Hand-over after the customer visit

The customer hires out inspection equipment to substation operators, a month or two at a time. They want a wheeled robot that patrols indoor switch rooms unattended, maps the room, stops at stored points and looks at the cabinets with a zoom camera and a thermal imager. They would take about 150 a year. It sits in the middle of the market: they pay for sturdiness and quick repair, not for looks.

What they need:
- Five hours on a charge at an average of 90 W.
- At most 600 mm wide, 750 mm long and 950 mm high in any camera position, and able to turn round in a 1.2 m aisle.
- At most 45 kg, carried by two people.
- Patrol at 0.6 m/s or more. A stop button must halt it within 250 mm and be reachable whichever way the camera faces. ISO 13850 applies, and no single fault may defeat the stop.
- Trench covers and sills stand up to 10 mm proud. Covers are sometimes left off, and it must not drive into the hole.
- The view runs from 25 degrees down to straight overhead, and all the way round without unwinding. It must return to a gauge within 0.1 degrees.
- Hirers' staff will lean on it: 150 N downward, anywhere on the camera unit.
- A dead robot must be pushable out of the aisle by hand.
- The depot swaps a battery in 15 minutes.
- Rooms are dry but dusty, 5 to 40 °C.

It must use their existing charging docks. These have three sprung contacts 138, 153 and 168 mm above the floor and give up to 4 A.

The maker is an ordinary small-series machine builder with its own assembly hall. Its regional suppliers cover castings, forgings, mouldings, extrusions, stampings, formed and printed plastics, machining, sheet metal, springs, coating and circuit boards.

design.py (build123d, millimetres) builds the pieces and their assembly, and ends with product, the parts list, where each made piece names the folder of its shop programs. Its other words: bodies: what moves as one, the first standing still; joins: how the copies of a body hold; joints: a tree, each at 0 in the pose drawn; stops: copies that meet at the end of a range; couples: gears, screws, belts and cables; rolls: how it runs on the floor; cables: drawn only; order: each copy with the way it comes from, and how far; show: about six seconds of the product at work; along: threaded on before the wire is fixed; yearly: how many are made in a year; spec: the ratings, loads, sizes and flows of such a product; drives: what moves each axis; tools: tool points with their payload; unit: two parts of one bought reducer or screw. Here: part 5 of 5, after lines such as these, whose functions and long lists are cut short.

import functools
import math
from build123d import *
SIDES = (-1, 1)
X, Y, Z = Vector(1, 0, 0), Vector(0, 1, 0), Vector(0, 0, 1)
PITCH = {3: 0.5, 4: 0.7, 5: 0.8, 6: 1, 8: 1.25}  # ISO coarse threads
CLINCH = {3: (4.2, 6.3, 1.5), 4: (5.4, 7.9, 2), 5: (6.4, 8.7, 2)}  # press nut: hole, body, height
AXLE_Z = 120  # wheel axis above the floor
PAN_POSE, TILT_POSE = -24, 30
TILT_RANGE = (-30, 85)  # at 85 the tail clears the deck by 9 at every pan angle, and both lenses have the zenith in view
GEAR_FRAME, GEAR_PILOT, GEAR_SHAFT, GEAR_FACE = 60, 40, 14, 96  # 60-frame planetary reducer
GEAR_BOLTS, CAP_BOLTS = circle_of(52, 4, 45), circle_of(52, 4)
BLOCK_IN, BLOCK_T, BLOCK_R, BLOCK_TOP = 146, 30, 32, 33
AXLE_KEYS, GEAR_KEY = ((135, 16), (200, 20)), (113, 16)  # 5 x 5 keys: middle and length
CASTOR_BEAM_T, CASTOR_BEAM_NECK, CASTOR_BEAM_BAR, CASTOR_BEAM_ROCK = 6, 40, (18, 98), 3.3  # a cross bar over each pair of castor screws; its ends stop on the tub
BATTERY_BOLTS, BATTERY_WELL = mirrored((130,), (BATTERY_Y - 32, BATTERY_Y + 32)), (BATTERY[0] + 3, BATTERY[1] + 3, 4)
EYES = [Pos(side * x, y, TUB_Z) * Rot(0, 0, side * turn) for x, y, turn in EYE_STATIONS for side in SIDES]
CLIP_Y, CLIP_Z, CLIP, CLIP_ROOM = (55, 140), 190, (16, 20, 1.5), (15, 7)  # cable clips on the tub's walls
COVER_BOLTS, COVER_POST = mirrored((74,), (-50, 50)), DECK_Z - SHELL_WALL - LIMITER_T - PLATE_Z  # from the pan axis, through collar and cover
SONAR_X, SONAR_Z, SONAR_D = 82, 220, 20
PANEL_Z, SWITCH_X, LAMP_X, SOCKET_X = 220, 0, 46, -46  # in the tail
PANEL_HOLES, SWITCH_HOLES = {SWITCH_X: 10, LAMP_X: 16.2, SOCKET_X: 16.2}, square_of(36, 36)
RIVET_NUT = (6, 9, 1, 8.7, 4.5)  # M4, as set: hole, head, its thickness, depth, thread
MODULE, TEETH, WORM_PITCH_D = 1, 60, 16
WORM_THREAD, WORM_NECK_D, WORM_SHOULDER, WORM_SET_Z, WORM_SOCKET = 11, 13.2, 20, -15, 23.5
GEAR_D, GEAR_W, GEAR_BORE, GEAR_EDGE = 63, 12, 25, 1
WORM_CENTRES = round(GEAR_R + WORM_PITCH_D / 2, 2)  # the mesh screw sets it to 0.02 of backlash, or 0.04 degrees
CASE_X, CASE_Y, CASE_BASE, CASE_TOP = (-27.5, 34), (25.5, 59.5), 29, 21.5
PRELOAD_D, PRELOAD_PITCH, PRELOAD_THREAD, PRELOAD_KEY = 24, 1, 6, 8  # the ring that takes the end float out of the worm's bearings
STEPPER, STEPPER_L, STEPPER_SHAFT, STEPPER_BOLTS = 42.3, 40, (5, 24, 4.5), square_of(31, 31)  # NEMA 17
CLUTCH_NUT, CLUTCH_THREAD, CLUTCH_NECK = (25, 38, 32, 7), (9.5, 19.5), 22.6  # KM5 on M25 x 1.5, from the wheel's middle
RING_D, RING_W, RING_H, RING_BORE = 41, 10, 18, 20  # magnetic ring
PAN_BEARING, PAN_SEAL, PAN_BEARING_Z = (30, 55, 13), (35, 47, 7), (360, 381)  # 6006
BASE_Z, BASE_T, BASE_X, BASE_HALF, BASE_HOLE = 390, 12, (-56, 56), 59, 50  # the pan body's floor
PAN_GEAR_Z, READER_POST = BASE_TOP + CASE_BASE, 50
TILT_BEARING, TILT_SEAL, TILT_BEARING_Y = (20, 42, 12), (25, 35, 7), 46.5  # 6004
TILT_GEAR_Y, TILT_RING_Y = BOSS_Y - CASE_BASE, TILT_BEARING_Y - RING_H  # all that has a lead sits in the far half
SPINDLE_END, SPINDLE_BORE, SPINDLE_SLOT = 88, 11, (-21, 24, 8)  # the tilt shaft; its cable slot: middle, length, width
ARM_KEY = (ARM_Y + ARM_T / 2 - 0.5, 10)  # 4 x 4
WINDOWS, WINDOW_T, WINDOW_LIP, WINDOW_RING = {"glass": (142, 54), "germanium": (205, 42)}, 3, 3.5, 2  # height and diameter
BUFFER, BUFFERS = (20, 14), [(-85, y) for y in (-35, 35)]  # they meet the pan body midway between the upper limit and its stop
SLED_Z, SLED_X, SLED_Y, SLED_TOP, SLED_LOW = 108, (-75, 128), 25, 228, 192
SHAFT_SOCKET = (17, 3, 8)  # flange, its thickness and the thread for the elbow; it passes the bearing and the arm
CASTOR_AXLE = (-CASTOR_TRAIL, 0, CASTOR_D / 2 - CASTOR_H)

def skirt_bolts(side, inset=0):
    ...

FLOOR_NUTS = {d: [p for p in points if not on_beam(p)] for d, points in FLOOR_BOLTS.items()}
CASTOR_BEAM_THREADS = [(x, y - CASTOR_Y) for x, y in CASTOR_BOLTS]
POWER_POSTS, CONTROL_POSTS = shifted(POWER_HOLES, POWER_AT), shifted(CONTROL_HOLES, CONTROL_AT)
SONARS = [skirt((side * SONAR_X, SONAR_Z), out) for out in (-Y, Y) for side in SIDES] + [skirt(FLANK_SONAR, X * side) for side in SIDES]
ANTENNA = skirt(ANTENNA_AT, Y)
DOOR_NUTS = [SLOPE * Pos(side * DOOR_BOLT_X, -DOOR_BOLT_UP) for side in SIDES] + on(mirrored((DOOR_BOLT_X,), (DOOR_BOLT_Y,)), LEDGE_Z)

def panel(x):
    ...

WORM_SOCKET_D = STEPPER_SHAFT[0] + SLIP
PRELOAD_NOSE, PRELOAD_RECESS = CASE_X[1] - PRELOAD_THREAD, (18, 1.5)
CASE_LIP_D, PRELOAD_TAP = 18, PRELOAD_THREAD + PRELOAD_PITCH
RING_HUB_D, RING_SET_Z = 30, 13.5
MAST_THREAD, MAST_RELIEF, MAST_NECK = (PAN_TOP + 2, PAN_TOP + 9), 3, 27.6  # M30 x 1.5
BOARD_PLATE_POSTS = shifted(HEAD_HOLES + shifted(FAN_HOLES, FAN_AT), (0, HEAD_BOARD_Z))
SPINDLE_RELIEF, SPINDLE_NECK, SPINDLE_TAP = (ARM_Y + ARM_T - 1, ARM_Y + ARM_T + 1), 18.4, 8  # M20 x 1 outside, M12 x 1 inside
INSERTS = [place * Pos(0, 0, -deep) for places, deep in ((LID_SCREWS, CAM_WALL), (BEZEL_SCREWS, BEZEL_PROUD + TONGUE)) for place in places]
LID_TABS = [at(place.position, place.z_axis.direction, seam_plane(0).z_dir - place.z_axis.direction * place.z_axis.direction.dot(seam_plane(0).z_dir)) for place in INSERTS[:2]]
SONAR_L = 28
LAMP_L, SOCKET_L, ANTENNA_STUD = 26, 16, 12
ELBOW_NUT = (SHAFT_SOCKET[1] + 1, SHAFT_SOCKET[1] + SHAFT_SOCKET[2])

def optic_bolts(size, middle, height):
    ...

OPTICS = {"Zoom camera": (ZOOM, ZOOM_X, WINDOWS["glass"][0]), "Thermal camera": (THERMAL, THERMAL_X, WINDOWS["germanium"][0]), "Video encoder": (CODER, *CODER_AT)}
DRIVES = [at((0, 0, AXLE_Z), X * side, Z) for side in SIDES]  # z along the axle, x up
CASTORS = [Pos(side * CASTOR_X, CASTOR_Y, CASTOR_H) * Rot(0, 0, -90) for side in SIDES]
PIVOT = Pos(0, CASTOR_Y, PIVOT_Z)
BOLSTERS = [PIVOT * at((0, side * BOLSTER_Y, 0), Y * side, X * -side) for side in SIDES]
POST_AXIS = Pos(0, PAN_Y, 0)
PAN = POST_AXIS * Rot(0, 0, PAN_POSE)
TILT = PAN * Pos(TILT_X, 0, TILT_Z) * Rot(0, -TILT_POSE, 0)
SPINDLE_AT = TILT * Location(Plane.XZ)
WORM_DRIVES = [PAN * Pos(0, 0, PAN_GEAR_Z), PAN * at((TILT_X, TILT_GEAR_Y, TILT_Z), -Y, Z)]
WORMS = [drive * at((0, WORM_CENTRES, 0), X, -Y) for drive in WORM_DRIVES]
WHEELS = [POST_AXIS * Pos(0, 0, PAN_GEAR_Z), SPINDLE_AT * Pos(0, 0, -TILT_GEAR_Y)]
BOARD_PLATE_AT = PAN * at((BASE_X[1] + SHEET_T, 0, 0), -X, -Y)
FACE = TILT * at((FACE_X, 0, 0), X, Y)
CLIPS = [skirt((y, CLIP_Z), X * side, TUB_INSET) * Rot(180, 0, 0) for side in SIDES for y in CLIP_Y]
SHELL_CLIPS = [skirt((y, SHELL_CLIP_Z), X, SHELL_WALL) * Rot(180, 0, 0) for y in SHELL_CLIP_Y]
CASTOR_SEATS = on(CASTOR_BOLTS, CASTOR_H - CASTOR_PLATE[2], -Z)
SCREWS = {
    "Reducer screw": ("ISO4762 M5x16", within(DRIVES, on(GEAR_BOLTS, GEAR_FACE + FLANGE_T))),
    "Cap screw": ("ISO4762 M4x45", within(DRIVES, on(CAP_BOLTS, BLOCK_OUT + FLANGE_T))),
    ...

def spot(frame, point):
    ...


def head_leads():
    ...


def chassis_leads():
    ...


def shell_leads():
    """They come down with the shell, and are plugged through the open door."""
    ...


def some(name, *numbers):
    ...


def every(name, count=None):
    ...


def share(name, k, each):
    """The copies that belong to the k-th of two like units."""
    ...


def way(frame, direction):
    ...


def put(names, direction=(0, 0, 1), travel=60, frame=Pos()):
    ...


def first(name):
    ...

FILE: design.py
def drive_in(name, *numbers):
    """Steps for these screws, each along its own axis; those that point the same way go in together."""
    size, places = SCREWS[name]
    steps = {}
    for k in numbers or range(1, len(places) + 1):
        steps.setdefault(tuple(way(places[k - 1], Z)), []).append(f"{name}-{k}")
    return [put(names, direction, float(size.split("x")[1]) + 4) for direction, names in steps.items()]


def offer_in(name, numbers, middle, clear=1):
    """Steps for screws that come in from the side, away from the axis through `middle`, and then go home."""
    size, places = SCREWS[name]
    steps = []
    for k in numbers:
        axis, out = Vector(way(places[k - 1], Z)), places[k - 1].position - Vector(middle)
        moves = (axis * (float(size.split("x")[1]) + clear), (out - axis * out.dot(axis)).normalized() * 50)
        steps.append({"put": [f"{name}-{k}"], "path": [[round(v, 3) for v in move] for move in moves]})
    return steps


def drive_share(name, k):
    each = len(SCREWS[name][1]) // 2
    return drive_in(name, *range(k * each + 1, (k + 1) * each + 1))


def group(name, *steps):
    return {"group": name, "steps": list(steps)}


def bearing(kind, k):
    return [f"{kind} bearing inner-{k}", f"{kind} bearing outer-{k}"]


def wheel_drive_steps(k):
    n, f = k + 1, DRIVES[k]
    return [
        group(f"axle {n}", first(f"Axle-{n}"), put(bearing("Wheel", 2 * n), -Z, 60, f), put(f"Axle spacer-{n}", -Z, 50, f), put(bearing("Wheel", 2 * n - 1), -Z, 50, f), put(f"Axle circlip-{n}", -Z, 30, f), put(f"Coupling key-{2 * n}", X, 10, f)),
        group(f"cap {n}", first(f"Bearing cap-{n}"), put(f"Wheel seal-{n}", Z, 15, f)),
        group(f"gearmotor {n}", {"put": [f"{part}-{n}" for part in GEARMOTOR_PARTS]}, put(f"Coupling key-{2 * n - 1}", X, 10, f), put(f"Motor bell-{n}", Z, 40, f), *offer_in("Reducer screw", range(4 * k + 1, 4 * k + 5), f.position), put(f"Coupling-{n}", Z, 60, f)),
        group(f"drive {n}", first(f"Bearing block-{n}"), put(f"@axle {n}", Z, 70, f), put(f"@gearmotor {n}", -Z, 50, f), put(f"@cap {n}", Z, 60, f), *drive_share("Cap screw", k), put(f"Hub key-{n}", X, 10, f)),
    ]


def wheel_steps(k):
    n, f = k + 1, DRIVES[k]
    return [
        group(f"wheel {n}", first(f"Hub-{n}"), put(f"Rim half-{2 * n - 1}", Z, 50, f), put(f"Tyre-{n}", Z, 70, f), put(f"Rim half-{2 * n}", Z, 50, f), *drive_share("Rim screw", k)),
        put(f"@wheel {n}", Z, 60, f),
        put(f"Hub washer-{n}", Z, 30, f),
        *drive_share("Hub screw", k),
    ]


def worm_drive_steps(k):
    n, f = k + 1, WORMS[k]
    return [
        group(f"worm {n}", first(f"Worm-{n}"), put(bearing("Worm", 2 * n - 1), -Z, 15, f), put(bearing("Worm", 2 * n), Z, 15, f)),
        group(
            f"worm drive {n}",
            first(f"Worm housing-{n}"),
            *[put("Mesh pin-1", -Z, 10)] * (k == 0),
            put(f"@worm {n}", Z, 65, f),
            put(f"Worm ring-{n}", Z, 10, f),
            put(share("Motor grommet", k, 2), -Z, 8, f),
            put(share("Motor sleeve", k, 2), -Z, 8, f),
            put([f"Stepper-{n}", f"Stepper shaft-{n}"], -Z, 30, f),
            put(share("Stepper screw", k, 2), Z, 70, f),
            *drive_share("Worm set screw", k),
            put(f"Worm wheel-{n}", -Y, 20, WORM_DRIVES[k]),
            *(put(copy, Z * side, 32, WORM_DRIVES[k]) for copy, side in zip(share("Gear guard", k, 2), SIDES)),
            *drive_share("Guard screw", k),
        ),
    ]


def clutch_steps(k, travel):
    return [put(copy, Z, travel, WHEELS[k]) for copy in (f"Clutch plate-{2 * k + 2}", f"Disc spring-{k + 1}", f"Clutch nut-{k + 1}")]


GEARMOTOR_PARTS = ("Reducer", "Reducer shaft", "Wheel motor", "Wheel brake", "Brake lever", "Brake switch", "Wheel encoder")
TUB_NUTS, BRACKET_NUTS = len(FLOOR_NUTS[4]), len(FLOOR_NUTS[5])
TRAY_STANDOFFS = len(POWER_POSTS + CONTROL_POSTS)
PLATE_STANDOFFS = some("Board standoff", *range(TRAY_STANDOFFS + 1, TRAY_STANDOFFS + len(BOARD_PLATE_POSTS) + 1))
APRON_NUT_NAMES, BATTERY_NUT_NAMES = some("Press nut M4", TUB_NUTS + 1, TUB_NUTS + 2), every("Press nut M5", BRACKET_NUTS + len(BATTERY_BOLTS))[BRACKET_NUTS:]
SHELL_CLIP_NAMES = every("Cable clip", len(CLIPS + SHELL_CLIPS))[len(CLIPS) :]
LIDAR_PARTS = ["Lidar-1", "Lidar window-1", "Lidar cap-1"]
LIDAR_LOCATORS = ["Lidar dowel-1", "Lidar diamond pin-1"]

ORDER = [
    first("Tub-1"),
    put(every("Press nut M4", TUB_NUTS) + every("Press nut M5", BRACKET_NUTS), -Z, 10),
    put(BATTERY_NUT_NAMES, Z, 10),
    put(APRON_NUT_NAMES, Y, 10),
    *(put(share("Skirt standoff", k, 3), -Z, 16, skirt_bolts(side)[0]) for k, side in enumerate(SIDES)),
    *(put(share("Cable clip", k, len(CLIP_Y)), Z, 10, CLIPS[k * len(CLIP_Y)]) for k in (0, 1)),
    put(every("Grommet", 2), Z, 10),
    *wheel_drive_steps(0),
    *wheel_drive_steps(1),
    group("drive axle", first("Axle beam-1"), put("@drive 1", -Z, 40), put("@drive 2", -Z, 40), *drive_in("Block screw")),
    put("@drive axle", -Z, 80),
    *drive_in("Beam screw"),
    group("pivot", first("Pivot block-1"), *(put(f"Pivot pin-{n}", Y * side, 22) for n, side in enumerate(SIDES, 1))),
    *(group(f"bolster {n}", first(f"Bolster-{n}"), put(f"Pivot bush-{n}", -Z, 12, place)) for n, place in enumerate(BOLSTERS, 1)),
    group(
        "castor axle",
        first("Castor beam-1"),
        put("@pivot", -Z, 15),
        *drive_in("Pivot screw"),
        *(put([f"Castor {part}-{n}" for part in ("plate", "fork", "wheel")], -Z, 20) for n in (1, 2)),
        *(put(f"Castor washer-{n}", Y * math.copysign(1, y), 30) for n, (_, y) in enumerate(CASTOR_BEAM_THREADS, 1)),
        *(step for k, castor in enumerate(CASTORS) for step in offer_in("Castor screw", range(4 * k + 1, 4 * k + 5), castor.position)),
        *(put(f"@bolster {n}", Z, 15, place) for n, place in enumerate(BOLSTERS, 1)),
    ),
    put("@castor axle", -Z, 40),
    *drive_in("Bolster screw"),
    group("contacts", first("Contact block-1"), put(every("Contact strip", 3), -Y, 12), put(every("Terminal spacer", 3), Y, 30), put(every("Ring terminal", 3), Y, 30), *drive_in("Strip screw")),
    put("@contacts", -Y, 20),
    *drive_in("Contact screw"),
    put(["Wheel driver-1", "Computer-1", "Inertial unit-1", *every("Floor sensor", len(EYES))]),
    *drive_in("Unit screw"),
    *drive_in("Computer screw"),
    group("strap", first("Battery strap-1"), put("Battery pad-1", -Z, 100)),
    put("@strap", Z, 30),
    *drive_in("Strap screw"),
    group("electronics", first("Electronics tray-1"), put(every("Board standoff", TRAY_STANDOFFS), -Z, 12), put(["Power board-1", "Controller board-1"], Z, 20), *drive_in("Board screw")),
    put("@electronics", Z, 100),
    *drive_in("Tray screw"),
    group("lidar", first("Lidar bracket-1"), put(LIDAR_LOCATORS, Z, 10), put(LIDAR_PARTS, Z, 15), put("Lidar screw-1", -Z, 15)),
    put("@lidar", Z, 100),
    *drive_in("Bracket screw"),
    *drive_in("Long bracket screw"),
    put(every("Post", 4), Z, 100),
    *drive_in("Post screw"),
    *(group(f"grip {n}", first(f"Grip-{n}"), put(share("Grip limiter", n - 1, 2), -Z, 14)) for n in (1, 2)),
    group("deck", first("Deck plate-1"), put(every("Pedestal dowel", 2), Z, 10), put("Router-1", -Z, 10), *drive_in("Router screw"), *(put(f"@grip {n}", -Z, 10) for n in (1, 2)), *drive_in("Grip screw")),
    put("@deck", Z, 70),
    *drive_in("Deck screw"),
    group(
        "shell",
        first("Shell-1"),
        *(put(share("Skirt limiter", k, 3), -Z, 8, skirt_bolts(side)[0]) for k, side in enumerate(SIDES)),
        put(SHELL_CLIP_NAMES, Z, 10, SHELL_CLIPS[0]),
        put("Main switch-1", Z, 12, panel(SWITCH_X)),
        put("Main switch contacts-1", -Z, 20, panel(SWITCH_X)),
        *drive_in("Switch screw"),
        *(step for n, place in enumerate(SONARS, 1) for step in (put(f"Ultrasonic sensor-{n}", Z, 35, place), put(f"Ultrasonic nut-{n}", -Z, 30, place))),
        put("Air sensor-1", -Z, 20, SONARS[0]),
        put("Speaker-1", -Z, 20, SONARS[2]),
        put(["Lamp-1", "Charge socket-1"], Z, 32, panel(LAMP_X)),
        put(every("Panel nut", 2), -Z, 28, panel(LAMP_X)),
        put(every("Stop button", 2), Z, 22),
        put(every("Stop button nut", 2), -Z, 28),
        put(every("Stop button contacts", 2), -Z, 20),
        put("Antenna-1", Z, 16, ANTENNA),
        put("Antenna nut-1", -Z, 12, ANTENNA),
        *(put(share("Door nut", k, 2), Z, 12, DOOR_NUTS[2 * k]) for k in (0, 1)),
        put("Door tape-1", Z, 10),
    ),
    put("@shell", Z, 180),
    *(put(share("Skirt washer", k, 3), Z, 4, skirt_bolts(side)[0]) for k, side in enumerate(SIDES)),
    *drive_in("Skirt screw"),
    put(every("Cover standoff", 4), Z, 15),
    group("top cover", first("Top cover-1"), put(every("Cover limiter", 4), -Z, 8)),
    put("@top cover", Z, 60),
    group("pan hub", first("Pan hub-1"), put("Pan seal-1", -Z, 12), put(bearing("Pan", 1), Z, 40), put(["Pan inner spacer-1", "Pan outer spacer-1"], Z, 30), put(bearing("Pan", 2), Z, 20)),
    *worm_drive_steps(0),
    group("lead plate", first("Lead plate-1"), put("Press nut M3-1", -Z, 5), put("Cord bush-1", Z, 10)),
    group(
        "pan stage",
        first("Pan shaft-1"),
        put(["Slip ring-1", "Slip ring rotor-1"], -Z, 45),
        *drive_in("Slip ring screw"),
        put("@pan hub", Z, 130),
        put("Pan locknut-1", Z, 85),
        put("Pan floor-1", Z, 90),
        *drive_in("Pan hub screw"),
        put("Clutch plate-1", Z, 55),
        put("@worm drive 1", Z, 75),
        *clutch_steps(0, 40),
        *drive_in("Pan mesh screw"),
        *drive_share("Housing screw", 0),
        put("Encoder ring-1", Z, 25),
        *drive_in("Ring set screw", 1),
        put(every("Reader standoff", 2), Z, 15),
        put("Encoder reader-1", Z, 25),
        put(every("Lead plate spacer", 2), Z, 10),
        put("@lead plate", Z, 15),
        *drive_in("Long reader screw"),
        put("P-clip-1", Z, 10),
        *drive_in("Clip screw"),
        put("Pedestal-1", -Z, 25),
        *drive_in("Pan shaft screw"),
    ),
    put("@pan stage", Z, 45),
    *offer_in("Pedestal screw", range(1, 5), POST_AXIS.position, 18),
    *(step for n, side in enumerate(SIDES, 1) for step in (group(f"collar {n}", first(f"Collar half-{n}"), put(share("Collar limiter", n - 1, 2), Z, 40)), put(f"@collar {n}", X * side, 60))),
    put(every("Cover screw"), Z, 35),
    group("head board", first("Board plate-1"), put(PLATE_STANDOFFS, -Z, 12, BOARD_PLATE_AT), put("Head board-1", Z, 10, BOARD_PLATE_AT), *drive_in("Head board screw"), put(every("Fan spacer", 2), Z, 10, BOARD_PLATE_AT), put("Fan-1", Z, 10, BOARD_PLATE_AT), *drive_in("Fan screw")),
    put("@head board", X, 40, PAN),
    *drive_in("Plate screw"),
    put("Rear floor seal-1", -X, 20, PAN),
    put("Front floor seal-1", X, 20, PAN),
    *worm_drive_steps(1),
    group("tilt shaft", first("Tilt shaft-1"), put("Encoder ring-2", Y, 65, PAN), *drive_in("Ring set screw", 2), put("Clutch plate-3", -Y, 120, PAN), put("Shaft socket-1", -Y, 10, PAN)),

    group(
        "far side",
        first("Far half-1"),
        put(every("Body dowel", 2), -Y, 15, PAN),
        put(bearing("Tilt", 1), -Y, 70, PAN),
        put(["Tilt seal-1", "Stop pin-1"], Y, 20, PAN),
        put("Encoder reader-2", -Y, 50, PAN),
        *drive_in("Reader screw"),
        put("@tilt shaft", -Y, 110, PAN),
        put("@worm drive 2", -Y, 150, PAN),
        put(share("Housing screw", 1, 2), Y, 30, PAN),
        *clutch_steps(1, 115),
        put("Lead guide-1", X, 15, TILT),
        *drive_in("Guide screw"),
        put("P-clip-2", X, 10, TILT),
        *drive_in("Guide clip screw"),
    ),
    put("@far side", Y, 170, PAN),
    *drive_share("Body screw", 1),
    put("Tilt shim-1", -Y, 60, PAN),
    group("near side", first("Near half-1"), put(bearing("Tilt", 2), Y, 70, PAN), put("Tilt seal-2", -Y, 12, PAN)),
    put("@near side", -Y, 105, PAN),
    *drive_in("Lug screw"),
    *drive_share("Body screw", 0),
    *drive_in("Tilt mesh screw"),
    *drive_in("Blanking screw"),
    *(step for n, out in ((1, Y), (2, -Y)) for step in (put(f"Seal sleeve-{n}", out, 45, PAN), put(f"Arm key-{n}", X, 10, TILT), put(f"Arm-{n}", out, 35, PAN), put(f"Arm locknut-{n}", out, 22, PAN), put(f"Arm cover-{n}", out, 22, PAN))),
    *drive_in("Arm cover screw"),
    put("Shaft plug-1", Y, 12, PAN),
    put("Cable elbow-1", -Y, 12, PAN),
    group("cradle", first("Cradle-1"), put(every("Buffer", 2), -Z, 20, TILT)),
    put("@cradle", Z, 30, TILT),
    *drive_in("Arm screw"),
    group("camera housing", first("Camera housing-1"), *(put(f"Insert-{n}", Z, 8, TILT * INSERTS[n - 1]) for n in (3, 4)), put("Lid tape-1", Z, 10, TILT), put("Gland-1", X, 12, TILT), {"put": ["Gland nut-1"], "path": [way(TILT, move) for move in (-X * 8, Y * 30, Z * 110)]}),
    put("@camera housing", Z, 20, TILT),
    put(every("Sled spacer", 4), Z, 15, TILT),
    group("sled", first("Sled-1"), put(["Zoom camera-1", "Thermal camera-1", "Video encoder-1"], -Y, 60, TILT), *drive_in("Camera screw")),
    put("@sled", Z, 120, TILT),
    *drive_in("Sled screw"),
    *(group(f"tab {n}", first(f"Lid tab-{n}"), put(f"Insert-{n}", Z, 8, TILT * LID_TABS[n - 1])) for n in (1, 2)),
    group("lid", first("Camera lid-1"), *(put(f"@tab {n}", -Z, 20, TILT * LID_TABS[n - 1]) for n in (1, 2)), put("Lid hook-1", -Z, 20, TILT)),
    put("@lid", Z, 70, TILT),
    *drive_in("Lid screw"),
    group("bezel", first("Bezel-1"), put(["Glass seal-1", "Germanium seal-1"], X, 30, TILT), put(["Glass window-1", "Germanium window-1"], X, 30, TILT), put("Face plate-1", X, 30, TILT), *drive_in("Face screw"), put("Microphone-1", -X, 60, TILT)),
    put("@bezel", X, 60, TILT),
    *drive_in("Bezel screw"),
    group("battery", first("Battery tray-1"), put("Battery-1", Z, 40)),
    put("@battery", -Z, 130),
    *drive_in("Battery screw"),
    put("Service door-1", Z, 10),
    *drive_in("Door screw"),
    *wheel_steps(0),
    *wheel_steps(1),
]


def wheel_copies(k):
    single = ("Axle", "Axle spacer", "Axle circlip", "Hub key", "Coupling", "Reducer shaft", "Hub", "Tyre", "Hub washer", "Hub screw")
    return [f"{name}-{k + 1}" for name in single] + [copy for name, each in (("Wheel bearing inner", 2), ("Coupling key", 2), ("Rim half", 2), ("Rim screw", 4)) for copy in share(name, k, each)]


def worm_copies(k):
    return [f"{name}-{k + 1}" for name in ("Worm", "Stepper shaft", "Worm set screw")] + share("Worm bearing inner", k, 2)


def all_of(once=(), twice=(), screwed=()):
    return [f"{name}-1" for name in once] + [copy for name in twice for copy in every(name, 2)] + [copy for name in screwed for copy in every(name)]


BEAM_COPIES = all_of(("Castor beam", "Pivot block"), ("Pivot pin", "Castor plate"), ("Pivot screw", "Castor screw")) + every("Castor washer", len(CASTOR_SEATS))
PAN_COPIES = all_of(
    ("Slip ring rotor", "Pan hub", "Pan seal", "Pan outer spacer", "Pan floor", "Board plate", "Head board", "Fan", "Far half", "Near half", "Stop pin", "Rear floor seal", "Front floor seal", "Mesh pin", "Lead plate", "Press nut M3", "Cord bush", "P-clip"),
    ("Pan bearing outer", "Worm housing", "Worm ring", "Stepper", "Encoder reader", "Reader standoff", "Lead plate spacer", "Fan spacer", "Body dowel", "Tilt bearing outer", "Tilt seal"),
    ("Pan hub screw", "Stepper screw", "Guard screw", "Housing screw", "Pan mesh screw", "Tilt mesh screw", "Reader screw", "Long reader screw", "Clip screw", "Head board screw", "Fan screw", "Plate screw", "Body screw", "Lug screw", "Blanking screw"),
) + [copy for name in ("Worm bearing outer", "Gear guard", "Motor grommet", "Motor sleeve") for copy in every(name, 4)] + PLATE_STANDOFFS
HEAD_COPIES = all_of(
    ("Tilt shaft", "Lead guide", "Tilt shim", "Lid tape", "Shaft plug", "Shaft socket", "Cable elbow", "Cradle", "Camera housing", "Gland", "Gland nut", "Sled", *OPTICS, "Camera lid", "Lid hook", "Bezel", "Glass window", "Germanium window", "Glass seal", "Germanium seal", "Face plate", "Microphone"),
    ("Tilt bearing inner", "Seal sleeve", "Arm key", "Arm", "Arm cover", "Arm locknut", "Buffer", "Lid tab"),
    ("Guide screw", "Guide clip screw", "Arm screw", "Arm cover screw", "Sled screw", "Camera screw", "Lid screw", "Bezel screw", "Face screw"),
) + [f"{name}-2" for name in ("Worm wheel", "Disc spring", "Clutch nut", "Encoder ring", "Ring set screw", "P-clip")] + share("Clutch plate", 1, 2) + every("Sled spacer", 4) + every("Insert", 4)

JOINS = [
    *([copy, "Tub-1", "press"] for copy in every("Press nut M4", TUB_NUTS) + APRON_NUT_NAMES + every("Press nut M5", BRACKET_NUTS) + BATTERY_NUT_NAMES + every("Skirt standoff", 6)),
    *([copy, "Electronics tray-1", "press"] for copy in every("Board standoff", TRAY_STANDOFFS)),
    *([copy, "Board plate-1", "press"] for copy in PLATE_STANDOFFS),
    *([f"Stop button contacts-{n}", f"Stop button-{n}", "snap"] for n in (1, 2)),
    *([copy, "Shell-1", "press"] for copy in every("Skirt limiter", 6)),  # their barrels are knurled
    *([copy, "Top cover-1", "press"] for copy in every("Cover limiter", 4)),
    *([f"Collar limiter-{k}", f"Collar half-{(k + 1) // 2}", "press"] for k in range(1, 5)),
    *([copy, "Shell-1", "crimp"] for copy in every("Door nut", 4)),
    *([f"Insert-{n}", piece, "press"] for n, piece in enumerate(("Lid tab-1", "Lid tab-2", "Camera housing-1", "Camera housing-1"), 1)),  # knurled and melted in
    *([copy, "Camera lid-1", "glue"] for copy in ("Lid tab-1", "Lid tab-2", "Lid hook-1")),  # ABS to ABS, with solvent cement
    *([copy, "Tub-1", "glue"] for copy in every("Cable clip", len(CLIPS))),
    ["Lid tape-1", "Camera housing-1", "glue"],
    ["Door tape-1", "Shell-1", "glue"],
    *([f"Grip limiter-{k}", f"Grip-{(k + 1) // 2}", "press"] for k in range(1, 5)),
    *([f"Pivot pin-{n}", "Pivot block-1", "press"] for n in (1, 2)),
    *([f"Pivot bush-{n}", f"Bolster-{n}", "press"] for n in (1, 2)),
    ["Mesh pin-1", "Worm housing-1", "press"],
    ["Press nut M3-1", "Lead plate-1", "press"],
    ["Cord bush-1", "Lead plate-1", "snap"],
    *([f"Grommet-{n}", "Tub-1", "snap"] for n in (1, 2)),
    *([f"Axle circlip-{n}", f"Axle-{n}", "snap"] for n in (1, 2)),
    *([f"Motor grommet-{k}", f"Worm housing-{(k + 1) // 2}", "snap"] for k in range(1, 5)),
    *([f"{end} floor seal-1", "Pan floor-1", "glue"] for end in ("Rear", "Front")),
    *([f"Pedestal dowel-{n}", "Deck plate-1", "press"] for n in (1, 2)),
    ["Stop pin-1", "Far half-1", "press"],
    *([pin, "Lidar bracket-1", "press"] for pin in LIDAR_LOCATORS),  # the diamond pin's lands stand square to the line between the two
    *([f"Body dowel-{n}", "Far half-1", "press"] for n in (1, 2)),
    ["Battery pad-1", "Battery strap-1", "glue"],
    *([f"Buffer-{n}", "Cradle-1", "glue"] for n in (1, 2)),
    *([copy, "Shell-1", "glue"] for copy in ("Air sensor-1", "Speaker-1", *SHELL_CLIP_NAMES)),
    ["Microphone-1", "Bezel-1", "glue"],
    *([f"{kind} bearing inner-{k}", f"{shaft}-{(k + 1) // 2}", "press"] for kind, shaft in (("Wheel", "Axle"), ("Worm", "Worm")) for k in range(1, 5)),
    *([f"Wheel seal-{n}", f"Bearing cap-{n}", "press"] for n in (1, 2)),
    ["Pan seal-1", "Pan hub-1", "press"],
    *([f"Pan bearing outer-{n}", "Pan hub-1", "press"] for n in (1, 2)),
    *([f"Tilt {part}-{n}", half, "press"] for part in ("seal", "bearing outer") for n, half in ((1, "Far half-1"), (2, "Near half-1"))),
]


def thread(d, pitch, start, end, male=False):
    return {"male": male, "d": d, "pitch": pitch, "from": list(start), "to": list(end)}


def along_z(d, pitch, start, end, male=False):
    return thread(d, pitch, (0, 0, start), (0, 0, end), male)


def made(folder, material, finish, *threads):
    return {"folder": folder, "material": material, "finish": finish, **({"threads": list(threads)} if threads else {})}


def unit(name, material, finish, grams, *threads):
    return {"bought": name, "material": material, "finish": finish, "grams": grams, **({"threads": list(threads)} if threads else {})}


BAR, SHEET, SHAFT, FREE_STEEL = "aluminium 6061-T6", "aluminium 5052-H32", "alloy steel 42CrMo4", "free-cutting steel 11SMnPb30"
WHITE, WHITE_PLASTIC, BLACK = "#e4e3de paint", "#e4e3de plastic", "#1c1c1e paint"
GEARMOTOR = "brushless gear motor 24 V 100 W 3000 rpm, right-angle planetary gearbox 50:1, 14 N m, with 1000-line encoder and 0.16 N m spring brake with latching hand release and its microswitch"
CASTOR = "swivel castor, top plate 100 x 85, 125 x 37 polyurethane, 150 high, 200 kg"
WORM_SET = "worm reducer set 60:1, module 1, centres 38, 12 N m: hardened and ground worm bored 5, throated CuSn12 wheel bored 25, lapped together"
STEPPER_NAME = "hybrid stepper motor NEMA 17, 40 long, with keyed socket, D shaft 5, 1.7 A, 0.42 N m"
ENCODER = "magnetic encoder ring and reader 41, bore 20, absolute 14 bit, 5 V"
LIDAR_NAME = "16-line lidar 103 x 72, 12 V 8 W, Ethernet"
STOP_NAME = "mushroom emergency stop 22 mm, head 40, twist release, 2 NC, with ring nut"
SWITCH_NAME = "on-off cam switch, 2 x 16 A, front plate 48, holes 36 x 36"  # its poles are bridged, to carry 20 A
SLIP_NAME = "capsule slip ring 22 mm, 4 x 5 A, 4 signals and Ethernet"
SONAR_NAME = "ultrasonic range sensor M20, 12 V 0.2 W, RS-485, with nut"
GLAND_NAME = "nickel-plated gland M12 x 1.5 with lock nut, for cable of 3 to 6.5 mm"
ANTENNA_NAME = "swivel antenna 2.4 / 5 GHz, 140 mm, bulkhead SMA with nut"

PIECES = {
    "Tub": made("tub", SHEET, "dark grey paint"),
    "Axle beam": made("axle_beam", BAR, "black anodised aluminium"),
    "Castor beam": made("castor_beam", "structural steel S355", "zinc steel"),
    "Pivot block": made("pivot_block", BAR, "aluminium"),
    "Bolster": made("bolster", BAR, "aluminium"),
    "Grip": made("grip", "PA12", "grey plastic"),
    "Bearing block": made("bearing_block", BAR, "aluminium"),
    "Bearing cap": made("bearing_cap", BAR, "aluminium"),
    "Motor bell": made("motor_bell", BAR, "black anodised aluminium"),
    "Axle": made("axle", SHAFT, "blackened steel"),
    "Axle spacer": made("axle_spacer", FREE_STEEL, "blackened steel"),
    "Coupling": made("coupling", "steel C45", "blackened steel"),
    "Hub": made("hub", BAR, "aluminium"),
    "Hub washer": made("hub_washer", FREE_STEEL, "zinc steel"),
    "Rim half": made("rim_half", SHEET, "grey paint"),
    "Post": made("post", BAR, "aluminium"),
    "Deck plate": made("deck_plate", BAR, "aluminium"),
    "Battery tray": made("battery_tray", SHEET, "aluminium"),
    "Battery strap": made("battery_strap", SHEET, "aluminium"),
    "Battery pad": made("battery_pad", "foam", "black foam"),
    "Electronics tray": made("electronics_tray", SHEET, "aluminium"),
    "Lidar bracket": made("lidar_bracket", SHEET, "aluminium"),
    "Power board": made("power_board", "FR4", "green"),
    "Controller board": made("controller_board", "FR4", "green"),
    "Head board": made("head_board", "FR4", "blue"),
    "Contact block": made("contact_block", "acetal (POM)", WHITE_PLASTIC),
    "Contact strip": made("contact_strip", "copper", "copper"),
    "Shell": made("shell", "ABS", WHITE_PLASTIC),
    "Top cover": made("top_cover", "ABS", WHITE_PLASTIC),
    "Service door": made("service_door", SHEET, WHITE),
    "Collar half": made("collar_half", "ASA", WHITE),
    "Pedestal": made("pedestal", BAR, "aluminium"),
    "Pan shaft": made("pan_shaft", SHAFT, "blackened steel", along_z(PAN_BEARING[0], 1.5, *MAST_THREAD, True), along_z(GEAR_BORE, 1.5, *(PAN_GEAR_Z + z for z in CLUTCH_THREAD), True)),
    "Pan hub": made("pan_hub", BAR, "aluminium"),
    "Pan inner spacer": made("pan_inner_spacer", FREE_STEEL, "blackened steel"),
    "Pan outer spacer": made("pan_outer_spacer", BAR, "aluminium"),
    "Pan floor": made("pan_floor", BAR, "aluminium"),
    "Clutch plate": made("clutch_plate", "steel C45", "steel"),
    "Gear guard": made("gear_guard", "PA12", "grey plastic"),
    "Worm ring": made("worm_ring", FREE_STEEL, "blackened steel", along_z(PRELOAD_D, PRELOAD_PITCH, PRELOAD_NOSE, CASE_X[1], True)),
    "Worm housing": made("worm_housing", BAR, "aluminium", thread(PRELOAD_D, PRELOAD_PITCH, (CASE_X[1], WORM_CENTRES, 0), (CASE_X[1] - PRELOAD_TAP, WORM_CENTRES, 0))),
    "Board plate": made("board_plate", SHEET, "aluminium"),
    "Lead plate": made("lead_plate", SHEET, "aluminium"),
    "Lead guide": made("lead_guide", "PA12", "grey plastic"),
    "Far half": made("far_half", "aluminium A356", WHITE),
    "Near half": made("near_half", "aluminium A356", WHITE),
    "Tilt shaft": made(
        "tilt_shaft", SHAFT, "blackened steel",
        *(along_z(TILT_BEARING[0], 1, side * SPINDLE_RELIEF[1], side * SPINDLE_END, True) for side in SIDES),
        *(along_z(12, 1, side * SPINDLE_END, side * (SPINDLE_END - SPINDLE_TAP)) for side in SIDES),
        along_z(GEAR_BORE, 1.5, *(z - TILT_GEAR_Y for z in CLUTCH_THREAD), True),
    ),
    "Seal sleeve": made("seal_sleeve", "stainless steel 303", "stainless steel"),
    "Arm": made("arm", BAR, WHITE),
    "Arm cover": made("arm_cover", SHEET, WHITE),
    "Cradle": made("cradle", BAR, WHITE),
    "Camera housing": made("camera_housing", "ABS", WHITE_PLASTIC),
    "Camera lid": made("camera_lid", "ABS", WHITE_PLASTIC),
    "Lid tab": made("lid_tab", "ABS", WHITE_PLASTIC),
    "Lid hook": made("lid_hook", "ABS", WHITE_PLASTIC),
    "Bezel": made("bezel", "PA12", BLACK),
    "Face plate": made("face_plate", SHEET, "aluminium"),
    "Sled": made("sled", SHEET, "aluminium"),
    **{name: {"bought": size} for name, (size, _) in SCREWS.items()},
    **{f"{kind} bearing {ring}": {"bought": f"BEARING {size}"} for kind, size in (("Wheel", 6203), ("Worm", 6900), ("Tilt", 6004)) for ring in ("inner", "outer")},
    **{f"Pan bearing {ring}": unit("ball bearing 6006-2RS, 30 x 55 x 13", "bearing steel 100Cr6", "steel", grams) for ring, grams in (("inner", 40), ("outer", 80))},
    **{f"Press nut M{d}": {"bought": f"CLINCH M{d}"} for d in CLINCH},
    "Skirt standoff": {"bought": "STANDOFF M4x10"},
    "Board standoff": {"bought": "STANDOFF M3x8"},
    "Lidar dowel": {"bought": "ISO2338 4x8"},
    "Lidar diamond pin": unit("diamond locating pin, hardened and ground, shank 3 m6 x 3.5, head 3.96 x 5.7 with lands of 1.2", "steel", "steel", 0.6),
    "Body dowel": {"bought": "ISO2338 4x12"},
    "Pedestal dowel": {"bought": "ISO2338 4x12"},
    "Mesh pin": {"bought": "ISO2338 4x12"},
    "Stop pin": {"bought": "ISO2338 8x24"},
    "Pivot pin": {"bought": "ISO2338 10x30"},
    "Castor washer": {"bought": "ISO7089 M8"},
    "Pivot bush": unit("steel-backed PTFE flange bush for a 10 pin, 12 outside, 9 long, as pressed in", "steel", "steel", 3.4),
    "Worm": unit(WORM_SET, "case-hardening steel 16MnCr5", "ground steel", 50, thread(3, 0.5, (WORM_NECK_D / 2, 0, WORM_SET_Z), (WORM_SOCKET_D / 2, 0, WORM_SET_Z))),
    "Worm wheel": unit(WORM_SET, "phosphor bronze", "bronze", 250),
    "Disc spring": unit("disc spring DIN 2093, 50 x 25.4 x 1.5, free height 3.1, 2500 N", "spring steel", "blackened spring steel", 17),
    "Clutch nut": unit("bearing locknut KM5, M25 x 1.5", "steel C45", "blackened steel", 25, along_z(GEAR_BORE, 1.5, 0, CLUTCH_NUT[3])),
    "Motor grommet": {**unit("push-in anti-vibration grommet, hole 6, bore 4, panel 2", "rubber", "black rubber", 0.25), "flexible": True},
    "Motor sleeve": unit("brass sleeve 4 x 3.2 x 6", "brass", "brass", 0.25),
    **{f"{end} floor seal": unit("self-adhesive closed-cell EPDM foam strip, 8 wide, cut to length", "foam", "black foam", 1) for end in ("Rear", "Front")},
    "Buffer": {"bought": f"FOOT {BUFFER[0]}x{BUFFER[1]}"},
    "Glass seal": {"bought": "ORING 50x2"},
    "Germanium seal": {"bought": "ORING 38x2"},
    "Grommet": {**unit("push-in grommet with tapered lip, hole 20, bore 15, panel 3", "rubber", "black rubber", 2.2), "flexible": True},
    "Wheel seal": unit("rotary shaft seal 25 x 35 x 7, type A, nbr", "rubber", "black rubber", 7),
    "Pan seal": unit("rotary shaft seal 35 x 47 x 7, type A, nbr", "rubber", "black rubber", 11),
    "Tilt seal": unit("rotary shaft seal 25 x 35 x 7, type A, nbr", "rubber", "black rubber", 7),
    "Axle circlip": {**unit("shaft circlip DIN 471 17 x 1, groove 16.2 x 1.1", "spring steel", "blackened spring steel", 0.8), "flexible": True},
    **{f"{name} key": unit(f"parallel key DIN6885 A {w} x {w} x {long}, steel C45", "steel C45", "bright steel", grams) for name, w, long, grams in (("Coupling", 5, GEAR_KEY[1], 2.9), ("Hub", 5, AXLE_KEYS[1][1], 3.7), ("Arm", 4, ARM_KEY[1], 1.1))},
    "Pan locknut": unit("bearing locknut KM6, M30 x 1.5", "steel C45", "blackened steel", 43, along_z(30, 1.5, 0, 7)),
    "Arm locknut": unit("bearing locknut KM4, M20 x 1", "steel C45", "blackened steel", 19, along_z(20, 1, 0, 6)),
    **{
        name: unit(f"brass hexagon pillar M{d} x {long}, stud {2 * d} long, tapped 8 deep", "brass", "brass", grams, along_z(d, PITCH[d], 0, -2 * d, True), along_z(d, PITCH[d], long, long - 8))
        for name, d, long, grams in (("Cover standoff", 4, COVER_POST, 9), ("Reader standoff", 3, READER_POST, 11))
    },
    "Door nut": unit("flat-head steel rivet nut M4 for a 6 mm hole, as set in 3 mm", "zinc steel", "zinc steel", 1.4, along_z(4, 0.7, RIVET_NUT[4] - RIVET_NUT[3], -RIVET_NUT[3])),
    "Skirt washer": unit("large washer DIN 9021 M4, 12 x 1", "zinc steel", "zinc steel", 0.8),
    **{f"{name} limiter": unit("flanged compression limiter M4, knurled, 6.5 x 3, flange 11 x 2", "zinc steel", "zinc steel", 1.7) for name in ("Skirt", "Cover", "Collar")},
    "Grip limiter": unit("flanged compression limiter M5, knurled, 8 x 6, flange 14 x 2", "zinc steel", "zinc steel", 3.4),
    "Insert": {"bought": "INSERT M3x3"},
    "Tilt shim": unit("steel shim DIN 988, bore 20, outside 28, about 0.5 thick", "steel", "steel", 1.2),
    "Sled spacer": unit("aluminium shoulder spacer M5, 8 x 3, flange 14 x 3", "aluminium", "aluminium", 1.3),
    "Terminal spacer": unit("brass spacer 5 x 3.2 x 6", "brass", "brass", 0.6),
    "Cable clip": unit("self-adhesive nylon cable clip 16 x 20, for a flat bundle of 15 x 7", "PA6", "black plastic", 1),
    "Lid tape": unit("self-adhesive closed-cell foam tape 2 x 1.5", "foam", "black foam", 0.3),
    "Door tape": unit("self-adhesive closed-cell EPDM foam tape 4 x 1.5", "foam", "black foam", 0.6),
    "Fan spacer": unit("aluminium spacer 6 x 3.2 x 8", "aluminium", "aluminium", 0.4),
    "Lead plate spacer": unit("aluminium spacer 6 x 3.2 x 18", "aluminium", "aluminium", 1),
    "P-clip": unit("nylon P-clip cable clamp for a lead of 4.5, 8 wide, hole M3", "PA6", "black plastic", 0.3),
    "Cord bush": unit("nylon snap-in strain relief for a lead of 4, hole 8 with flats of 7.3", "PA6", "black plastic", 0.5),
    "Ring terminal": unit("insulated ring tongue M3, 17 long, for 1.5 mm2", "copper", "blue plastic", 0.7),
    "Shaft plug": unit("screw plug M12 x 1 with hexagon socket", "steel C45", "blackened steel", 9, along_z(12, 1, 0, -6, True)),
    "Shaft socket": unit("12-pin panel connector M12 x 1 with lead, its key set after fitting", "brass", "nickel", 14, along_z(12, 1, 0, -6, True), along_z(12, 1, SHAFT_SOCKET[1], ELBOW_NUT[1], True)),
    "Cable elbow": unit("angled 12-pin cable plug M12 x 1, with coupling nut", "PA6", "black plastic", 18, along_z(12, 1, *ELBOW_NUT)),
    "Gland": unit(GLAND_NAME, "brass", "nickel", 15, along_z(12, 1.5, 0, -6, True)),
    "Gland nut": unit(GLAND_NAME, "brass", "nickel", 1.5, along_z(12, 1.5, 0, -2.8)),
    "Tyre": unit("foam-filled rubber tyre 240 x 56 with diamond tread, for a two-part 150 mm rim", "rubber", "black rubber", 850),
    "Reducer": unit(GEARMOTOR, "steel", BLACK, 1250, *(thread(5, 0.8, (x, y, GEAR_FACE), (x, y, GEAR_FACE - 10)) for x, y in GEAR_BOLTS)),
    "Reducer shaft": unit(GEARMOTOR, "steel C45", "steel", 55),
    "Wheel motor": unit(GEARMOTOR, "steel", BLACK, 800),
    "Wheel brake": unit(GEARMOTOR, "steel", "dark grey paint", 260),
    "Brake lever": unit(GEARMOTOR, "steel", "red paint", 25),
    "Brake switch": unit(GEARMOTOR, "PA6", "black plastic", 3),
    "Wheel encoder": unit(GEARMOTOR, "PA6", "black plastic", 50),
    "Castor plate": unit(CASTOR, "zinc steel", "zinc steel", 304),
    "Castor fork": unit(CASTOR, "zinc steel", "zinc steel", 430),
    "Castor wheel": unit(CASTOR, "rubber", "dark grey rubber", 358),
    "Stepper": unit(STEPPER_NAME, "laminated steel", BLACK, 276, *(thread(3, 0.5, (x, y, 0), (x, y, -4.5)) for x, y in STEPPER_BOLTS)),
    "Stepper shaft": unit(STEPPER_NAME, "stainless steel 303", "ground steel", 4.1),
    "Encoder ring": unit(ENCODER, "mild steel S235", "blackened steel", 95, thread(4, 0.7, (RING_HUB_D / 2, 0, RING_SET_Z), (RING_BORE / 2, 0, RING_SET_Z))),
    "Encoder reader": unit(ENCODER, "zinc", "zinc", 32),
    "Slip ring": unit(SLIP_NAME, "PA6", "black plastic", 24),
    "Slip ring rotor": unit(SLIP_NAME, "PA6", "black plastic", 6),
    "Fan": unit("axial fan 40 x 40 x 10, 24 V 1.2 W, 11 m3/h", "PBT-GF30", "black plastic", 17),
    "Battery": unit("LiFePO4 battery pack 25.6 V 25 Ah, 30 A, with fuse, thermistor and a protecting BMS that counts charge and reports on CAN", "ABS", "blue plastic", 5500),
    "Wheel driver": unit("dual brushless servo driver 24 V, 2 x 15 A peak, with brake outputs, CAN and two 12 V torque-off inputs", "aluminium", "black anodised aluminium", 380),
    "Computer": unit("fanless computer, 15 to 36 V, 20 W, serial ports, Ethernet and audio", "aluminium", "dark grey paint", 750),
    "Router": unit("wireless router with 3-port switch and 12 V pass-through, 12 V 4 W", "aluminium", "dark grey paint", 110),
    "Inertial unit": unit("inertial measuring unit, 6 axes, 5 V 0.3 W, serial", "aluminium", "red paint", 35),
    "Floor sensor": unit("infrared time-of-flight floor sensor, 25 degree field, 12 V 0.3 W, RS-485", "ABS", "black plastic", 14),
    "Lidar": unit(LIDAR_NAME, "aluminium", "#9a9a9a paint", 400, along_z(6.35, 1.27, 0, 8)),
    "Lidar window": unit(LIDAR_NAME, "PC", "#26301c plastic", 310),
    "Lidar cap": unit(LIDAR_NAME, "aluminium", "#9a9a9a paint", 120),
    "Lidar screw": unit("socket cap screw 1/4-20 UNC x 3/8", "steel", "blackened steel", 5, along_z(6.35, 1.27, 0, -9.5, True)),
    "Ultrasonic sensor": unit(SONAR_NAME, "ABS", WHITE_PLASTIC, 16, along_z(SONAR_D, 1, 0, -SONAR_L, True)),
    "Ultrasonic nut": unit(SONAR_NAME, "PA6", "black plastic", 1, along_z(SONAR_D, 1, 0, -4)),
    "Air sensor": unit("air sensor for temperature, humidity and SF6, 12 V 0.5 W, RS-485, self-adhesive", "ABS", "black plastic", 22),
    "Speaker": unit("voice loudspeaker 40 mm with self-adhesive rim, 8 ohm, 1 W", "zinc steel", "black", 11),
    "Stop button": unit(STOP_NAME, "PA6", "red plastic", 28, along_z(22, 1.5, -0.5, -11, True)),
    "Stop button contacts": unit(STOP_NAME, "PA6", "grey plastic", 28),
    "Stop button nut": unit(STOP_NAME, "PA6", "grey plastic", 4, along_z(22, 1.5, 0, -6)),
    "Main switch": unit(SWITCH_NAME, "PA6", "black plastic", 17),
    "Main switch contacts": unit(SWITCH_NAME, "PA6", "grey plastic", 54, *(thread(4, 0.7, (x, y, 0), (x, y, -12)) for x, y in SWITCH_HOLES)),
    "Lamp": unit("panel indicator lamp 16 mm, LED, 12 V DC, green", "PC", "green plastic", 9, along_z(16, 1, 0, -24, True)),
    "Charge socket": unit("round 3-pin panel socket M16, 10 A, for the charger", "zinc", "nickel", 12, along_z(16, 1, 0, -12, True)),
    "Panel nut": unit("thin hexagon lock nut M16 x 1, brass", "brass", "nickel", 2.4, along_z(16, 1, 0, -3)),
    "Antenna": unit(ANTENNA_NAME, "TPE", "black plastic", 16, along_z(6.35, 0.706, 0, -ANTENNA_STUD, True)),
    "Antenna nut": unit(ANTENNA_NAME, "brass", "brass", 1, along_z(6.35, 0.706, 0, -2.5)),
    **{
        name: unit(sold, "aluminium", "black anodised aluminium", grams, *(thread(3, 0.5, (x, SLED_Y, z), (x, SLED_Y - 6, z)) for x, z in optic_bolts(*OPTICS[name])))
        for name, sold, grams in (("Zoom camera", "zoom block camera 1080p, 30 x, 12 V 4 W", 300), ("Thermal camera", "thermal camera core 640 x 480 with 25 mm lens, 12 V 2 W", 260), ("Video encoder", "two-channel network video encoder with audio input, 12 V 3 W", 70))
    },
    "Glass window": unit("coated glass window 54 x 3", "glass", "clear", 17),
    "Germanium window": unit("coated germanium window 42 x 3", "glass", "#3a3550 glass", 22),
    "Microphone": unit("electret microphone 12 mm with flange and wind cap", "ABS", "black plastic", 4),
}

HANDS = ("left", "right")


def hinge(name, parent, frame, point=(0, 0, 0), axis=(0, 0, 1), moves=None, **more):
    return {"name": name, "type": "hinge", "on": parent, "moves": moves or name, "at": list(spot(frame, point)), "axis": way(frame, axis), **more}


product = {
    "name": "Indoor substation inspection robot",
    "yearly": 150,
    "pieces": PIECES,
    "bodies": {
        "chassis": ["Tub-1"],
        **{f"{hand} wheel": wheel_copies(k) for k, hand in enumerate(HANDS)},
        "castor beam": BEAM_COPIES,
        **{f"{hand} castor {part}": [f"Castor {part}-{k + 1}"] for k, hand in enumerate(HANDS) for part in ("fork", "wheel")},
        "pan body": PAN_COPIES,
        "head": HEAD_COPIES,
        "pan worm": worm_copies(0),
        "tilt worm": worm_copies(1),
    },
    "joins": JOINS,
    "joints": [
        *(hinge(f"{hand} wheel", "chassis", Pos(), (side * (BLOCK_IN + BLOCK_T / 2), 0, AXLE_Z), X) for hand, side in zip(HANDS, SIDES)),
        hinge("castor beam", "chassis", PIVOT, axis=Y, range=[-CASTOR_BEAM_ROCK, CASTOR_BEAM_ROCK], holds_by="load"),
        *(hinge(f"{hand} castor swivel", "castor beam", castor, moves=f"{hand} castor fork") for hand, castor in zip(HANDS, CASTORS)),
        *(hinge(f"{hand} castor wheel", f"{hand} castor fork", castor, CASTOR_AXLE, Y) for hand, castor in zip(HANDS, CASTORS)),
        hinge("pan", "chassis", PAN, (0, 0, BASE_Z), moves="pan body"),
        hinge("tilt", "pan body", SPINDLE_AT, moves="head", range=[limit - TILT_POSE for limit in TILT_RANGE]),
        hinge("pan worm", "pan body", WORMS[0]),
        hinge("tilt worm", "pan body", WORMS[1]),
    ],
    "stops": [{"joint": "castor beam", "at": side * CASTOR_BEAM_ROCK, "between": ["Castor beam-1", "Tub-1"]} for side in SIDES],
    "couples": [{"follows": f"{axis} worm", "drive": axis, "ratio": sign * TEETH, "between": [f"Worm-{n}", f"Worm wheel-{n}"], "unit": True} for n, axis, sign in ((1, "pan", -1), (2, "tilt", 1))],
    "drives": [
        *({"joint": f"{hand} wheel", "by": [f"Reducer-{n}", f"Reducer shaft-{n}"], "rated": 14, "peak": 28, "speed": 360, "brake": True} for n, hand in enumerate(HANDS, 1)),
        {"joint": "pan", "by": ["Stepper-1", "Stepper shaft-1"], "rated": 4, "peak": 8, "speed": 60, "brake": True},
        {"joint": "tilt", "by": ["Stepper-2", "Stepper shaft-2"], "rated": 5, "peak": 8, "speed": 30, "brake": True},
    ],
    "tools": [{"on": "Glass window-1", "at": list(spot(FACE, (0, WINDOWS["glass"][0], 0))), "payload_kg": 0}],  # the cameras are its only load
    "rolls": {"along": [0, -1, 0], "wheels": [[f"{hand} {joint}", f"{piece}-{n}"] for n, hand in enumerate(HANDS, 1) for joint, piece in (("wheel", "Tyre"), ("castor wheel", "Castor wheel"))]},
    # Rails, drivers and cables:
    #   25.6 V battery, 30 A: pack > 20 A fuse on the power board > main switch > system rail. The three contact strips (plus, pilot, minus) and the charge socket
    #     each reach the pack through a fuse and a diode of their own, 5 A, so neither is live from the other.
    #   25.6 V drive rail, 12 A rated and 20 A peak: system rail > two DC relays in series. Each coil's current passes one contact of both stop buttons, one brake's release switch and its own transistor.
    #     The controller closes the first relay unloaded, fills the capacitors through a resistor, and only then closes the second; it reads the rail behind each, so a welded one is found.
    #     The rail feeds the wheel driver (2 x 15 A; phases, spring brake and encoder of each gearmotor by three cables through a grommet; the brakes close without it,
    #     and their levers open them by hand) and, through a 5 A fuse and the slip ring, the head board (two stepper drivers at 1.7 A, and the fan behind a resistor).
    #     A lever that is left open breaks its stop circuit by its switch and a fourth cable, so the robot can't drive, and the controller reads which one it is.
    #     Both stop circuits also run to the driver's torque-off inputs. A diode returns braking current to the system rail while the relays are open.
    #   25.6 V system rail, 1 A: computer, which drives the speaker.
    #   12 V, 3 A, from the converter on the power board: controller board, lamp, ultrasonic, air and floor sensors (four RS-485 chains), router and through it the lidar,
    #     and through the slip ring and the tilt shaft the video encoder with both cameras and the microphone.
    #   5 V, 0.3 A each, from the regulators on the controller and head boards: their logic, the inertial unit and both ring encoders.
    #   Signals: controller > wheel driver and the pack's BMS (charge, current, temperature) by CAN, > head board by RS-485, > computer by serial line; router > computer, lidar, slip ring and antenna.
    "cables": chassis_leads() + shell_leads() + head_leads(),
    "order": ORDER,
    "show": [
        {"move": {"pan": -66, "tilt": -30}, "seconds": 1.2},
        {"move": {"roll": 500}, "seconds": 1.4},
        {"move": {"pan": -156, "tilt": 25}, "seconds": 1.6},
        {"move": {"tilt": -45}, "seconds": 1.4},
        {"move": {"pan": 40, "tilt": 0}, "seconds": 2},
    ],
    "spec": {"grams": 33000, "size": [515, 631, 829], "volts": 25.6, "watts": 90, "run_hours": 5},
}
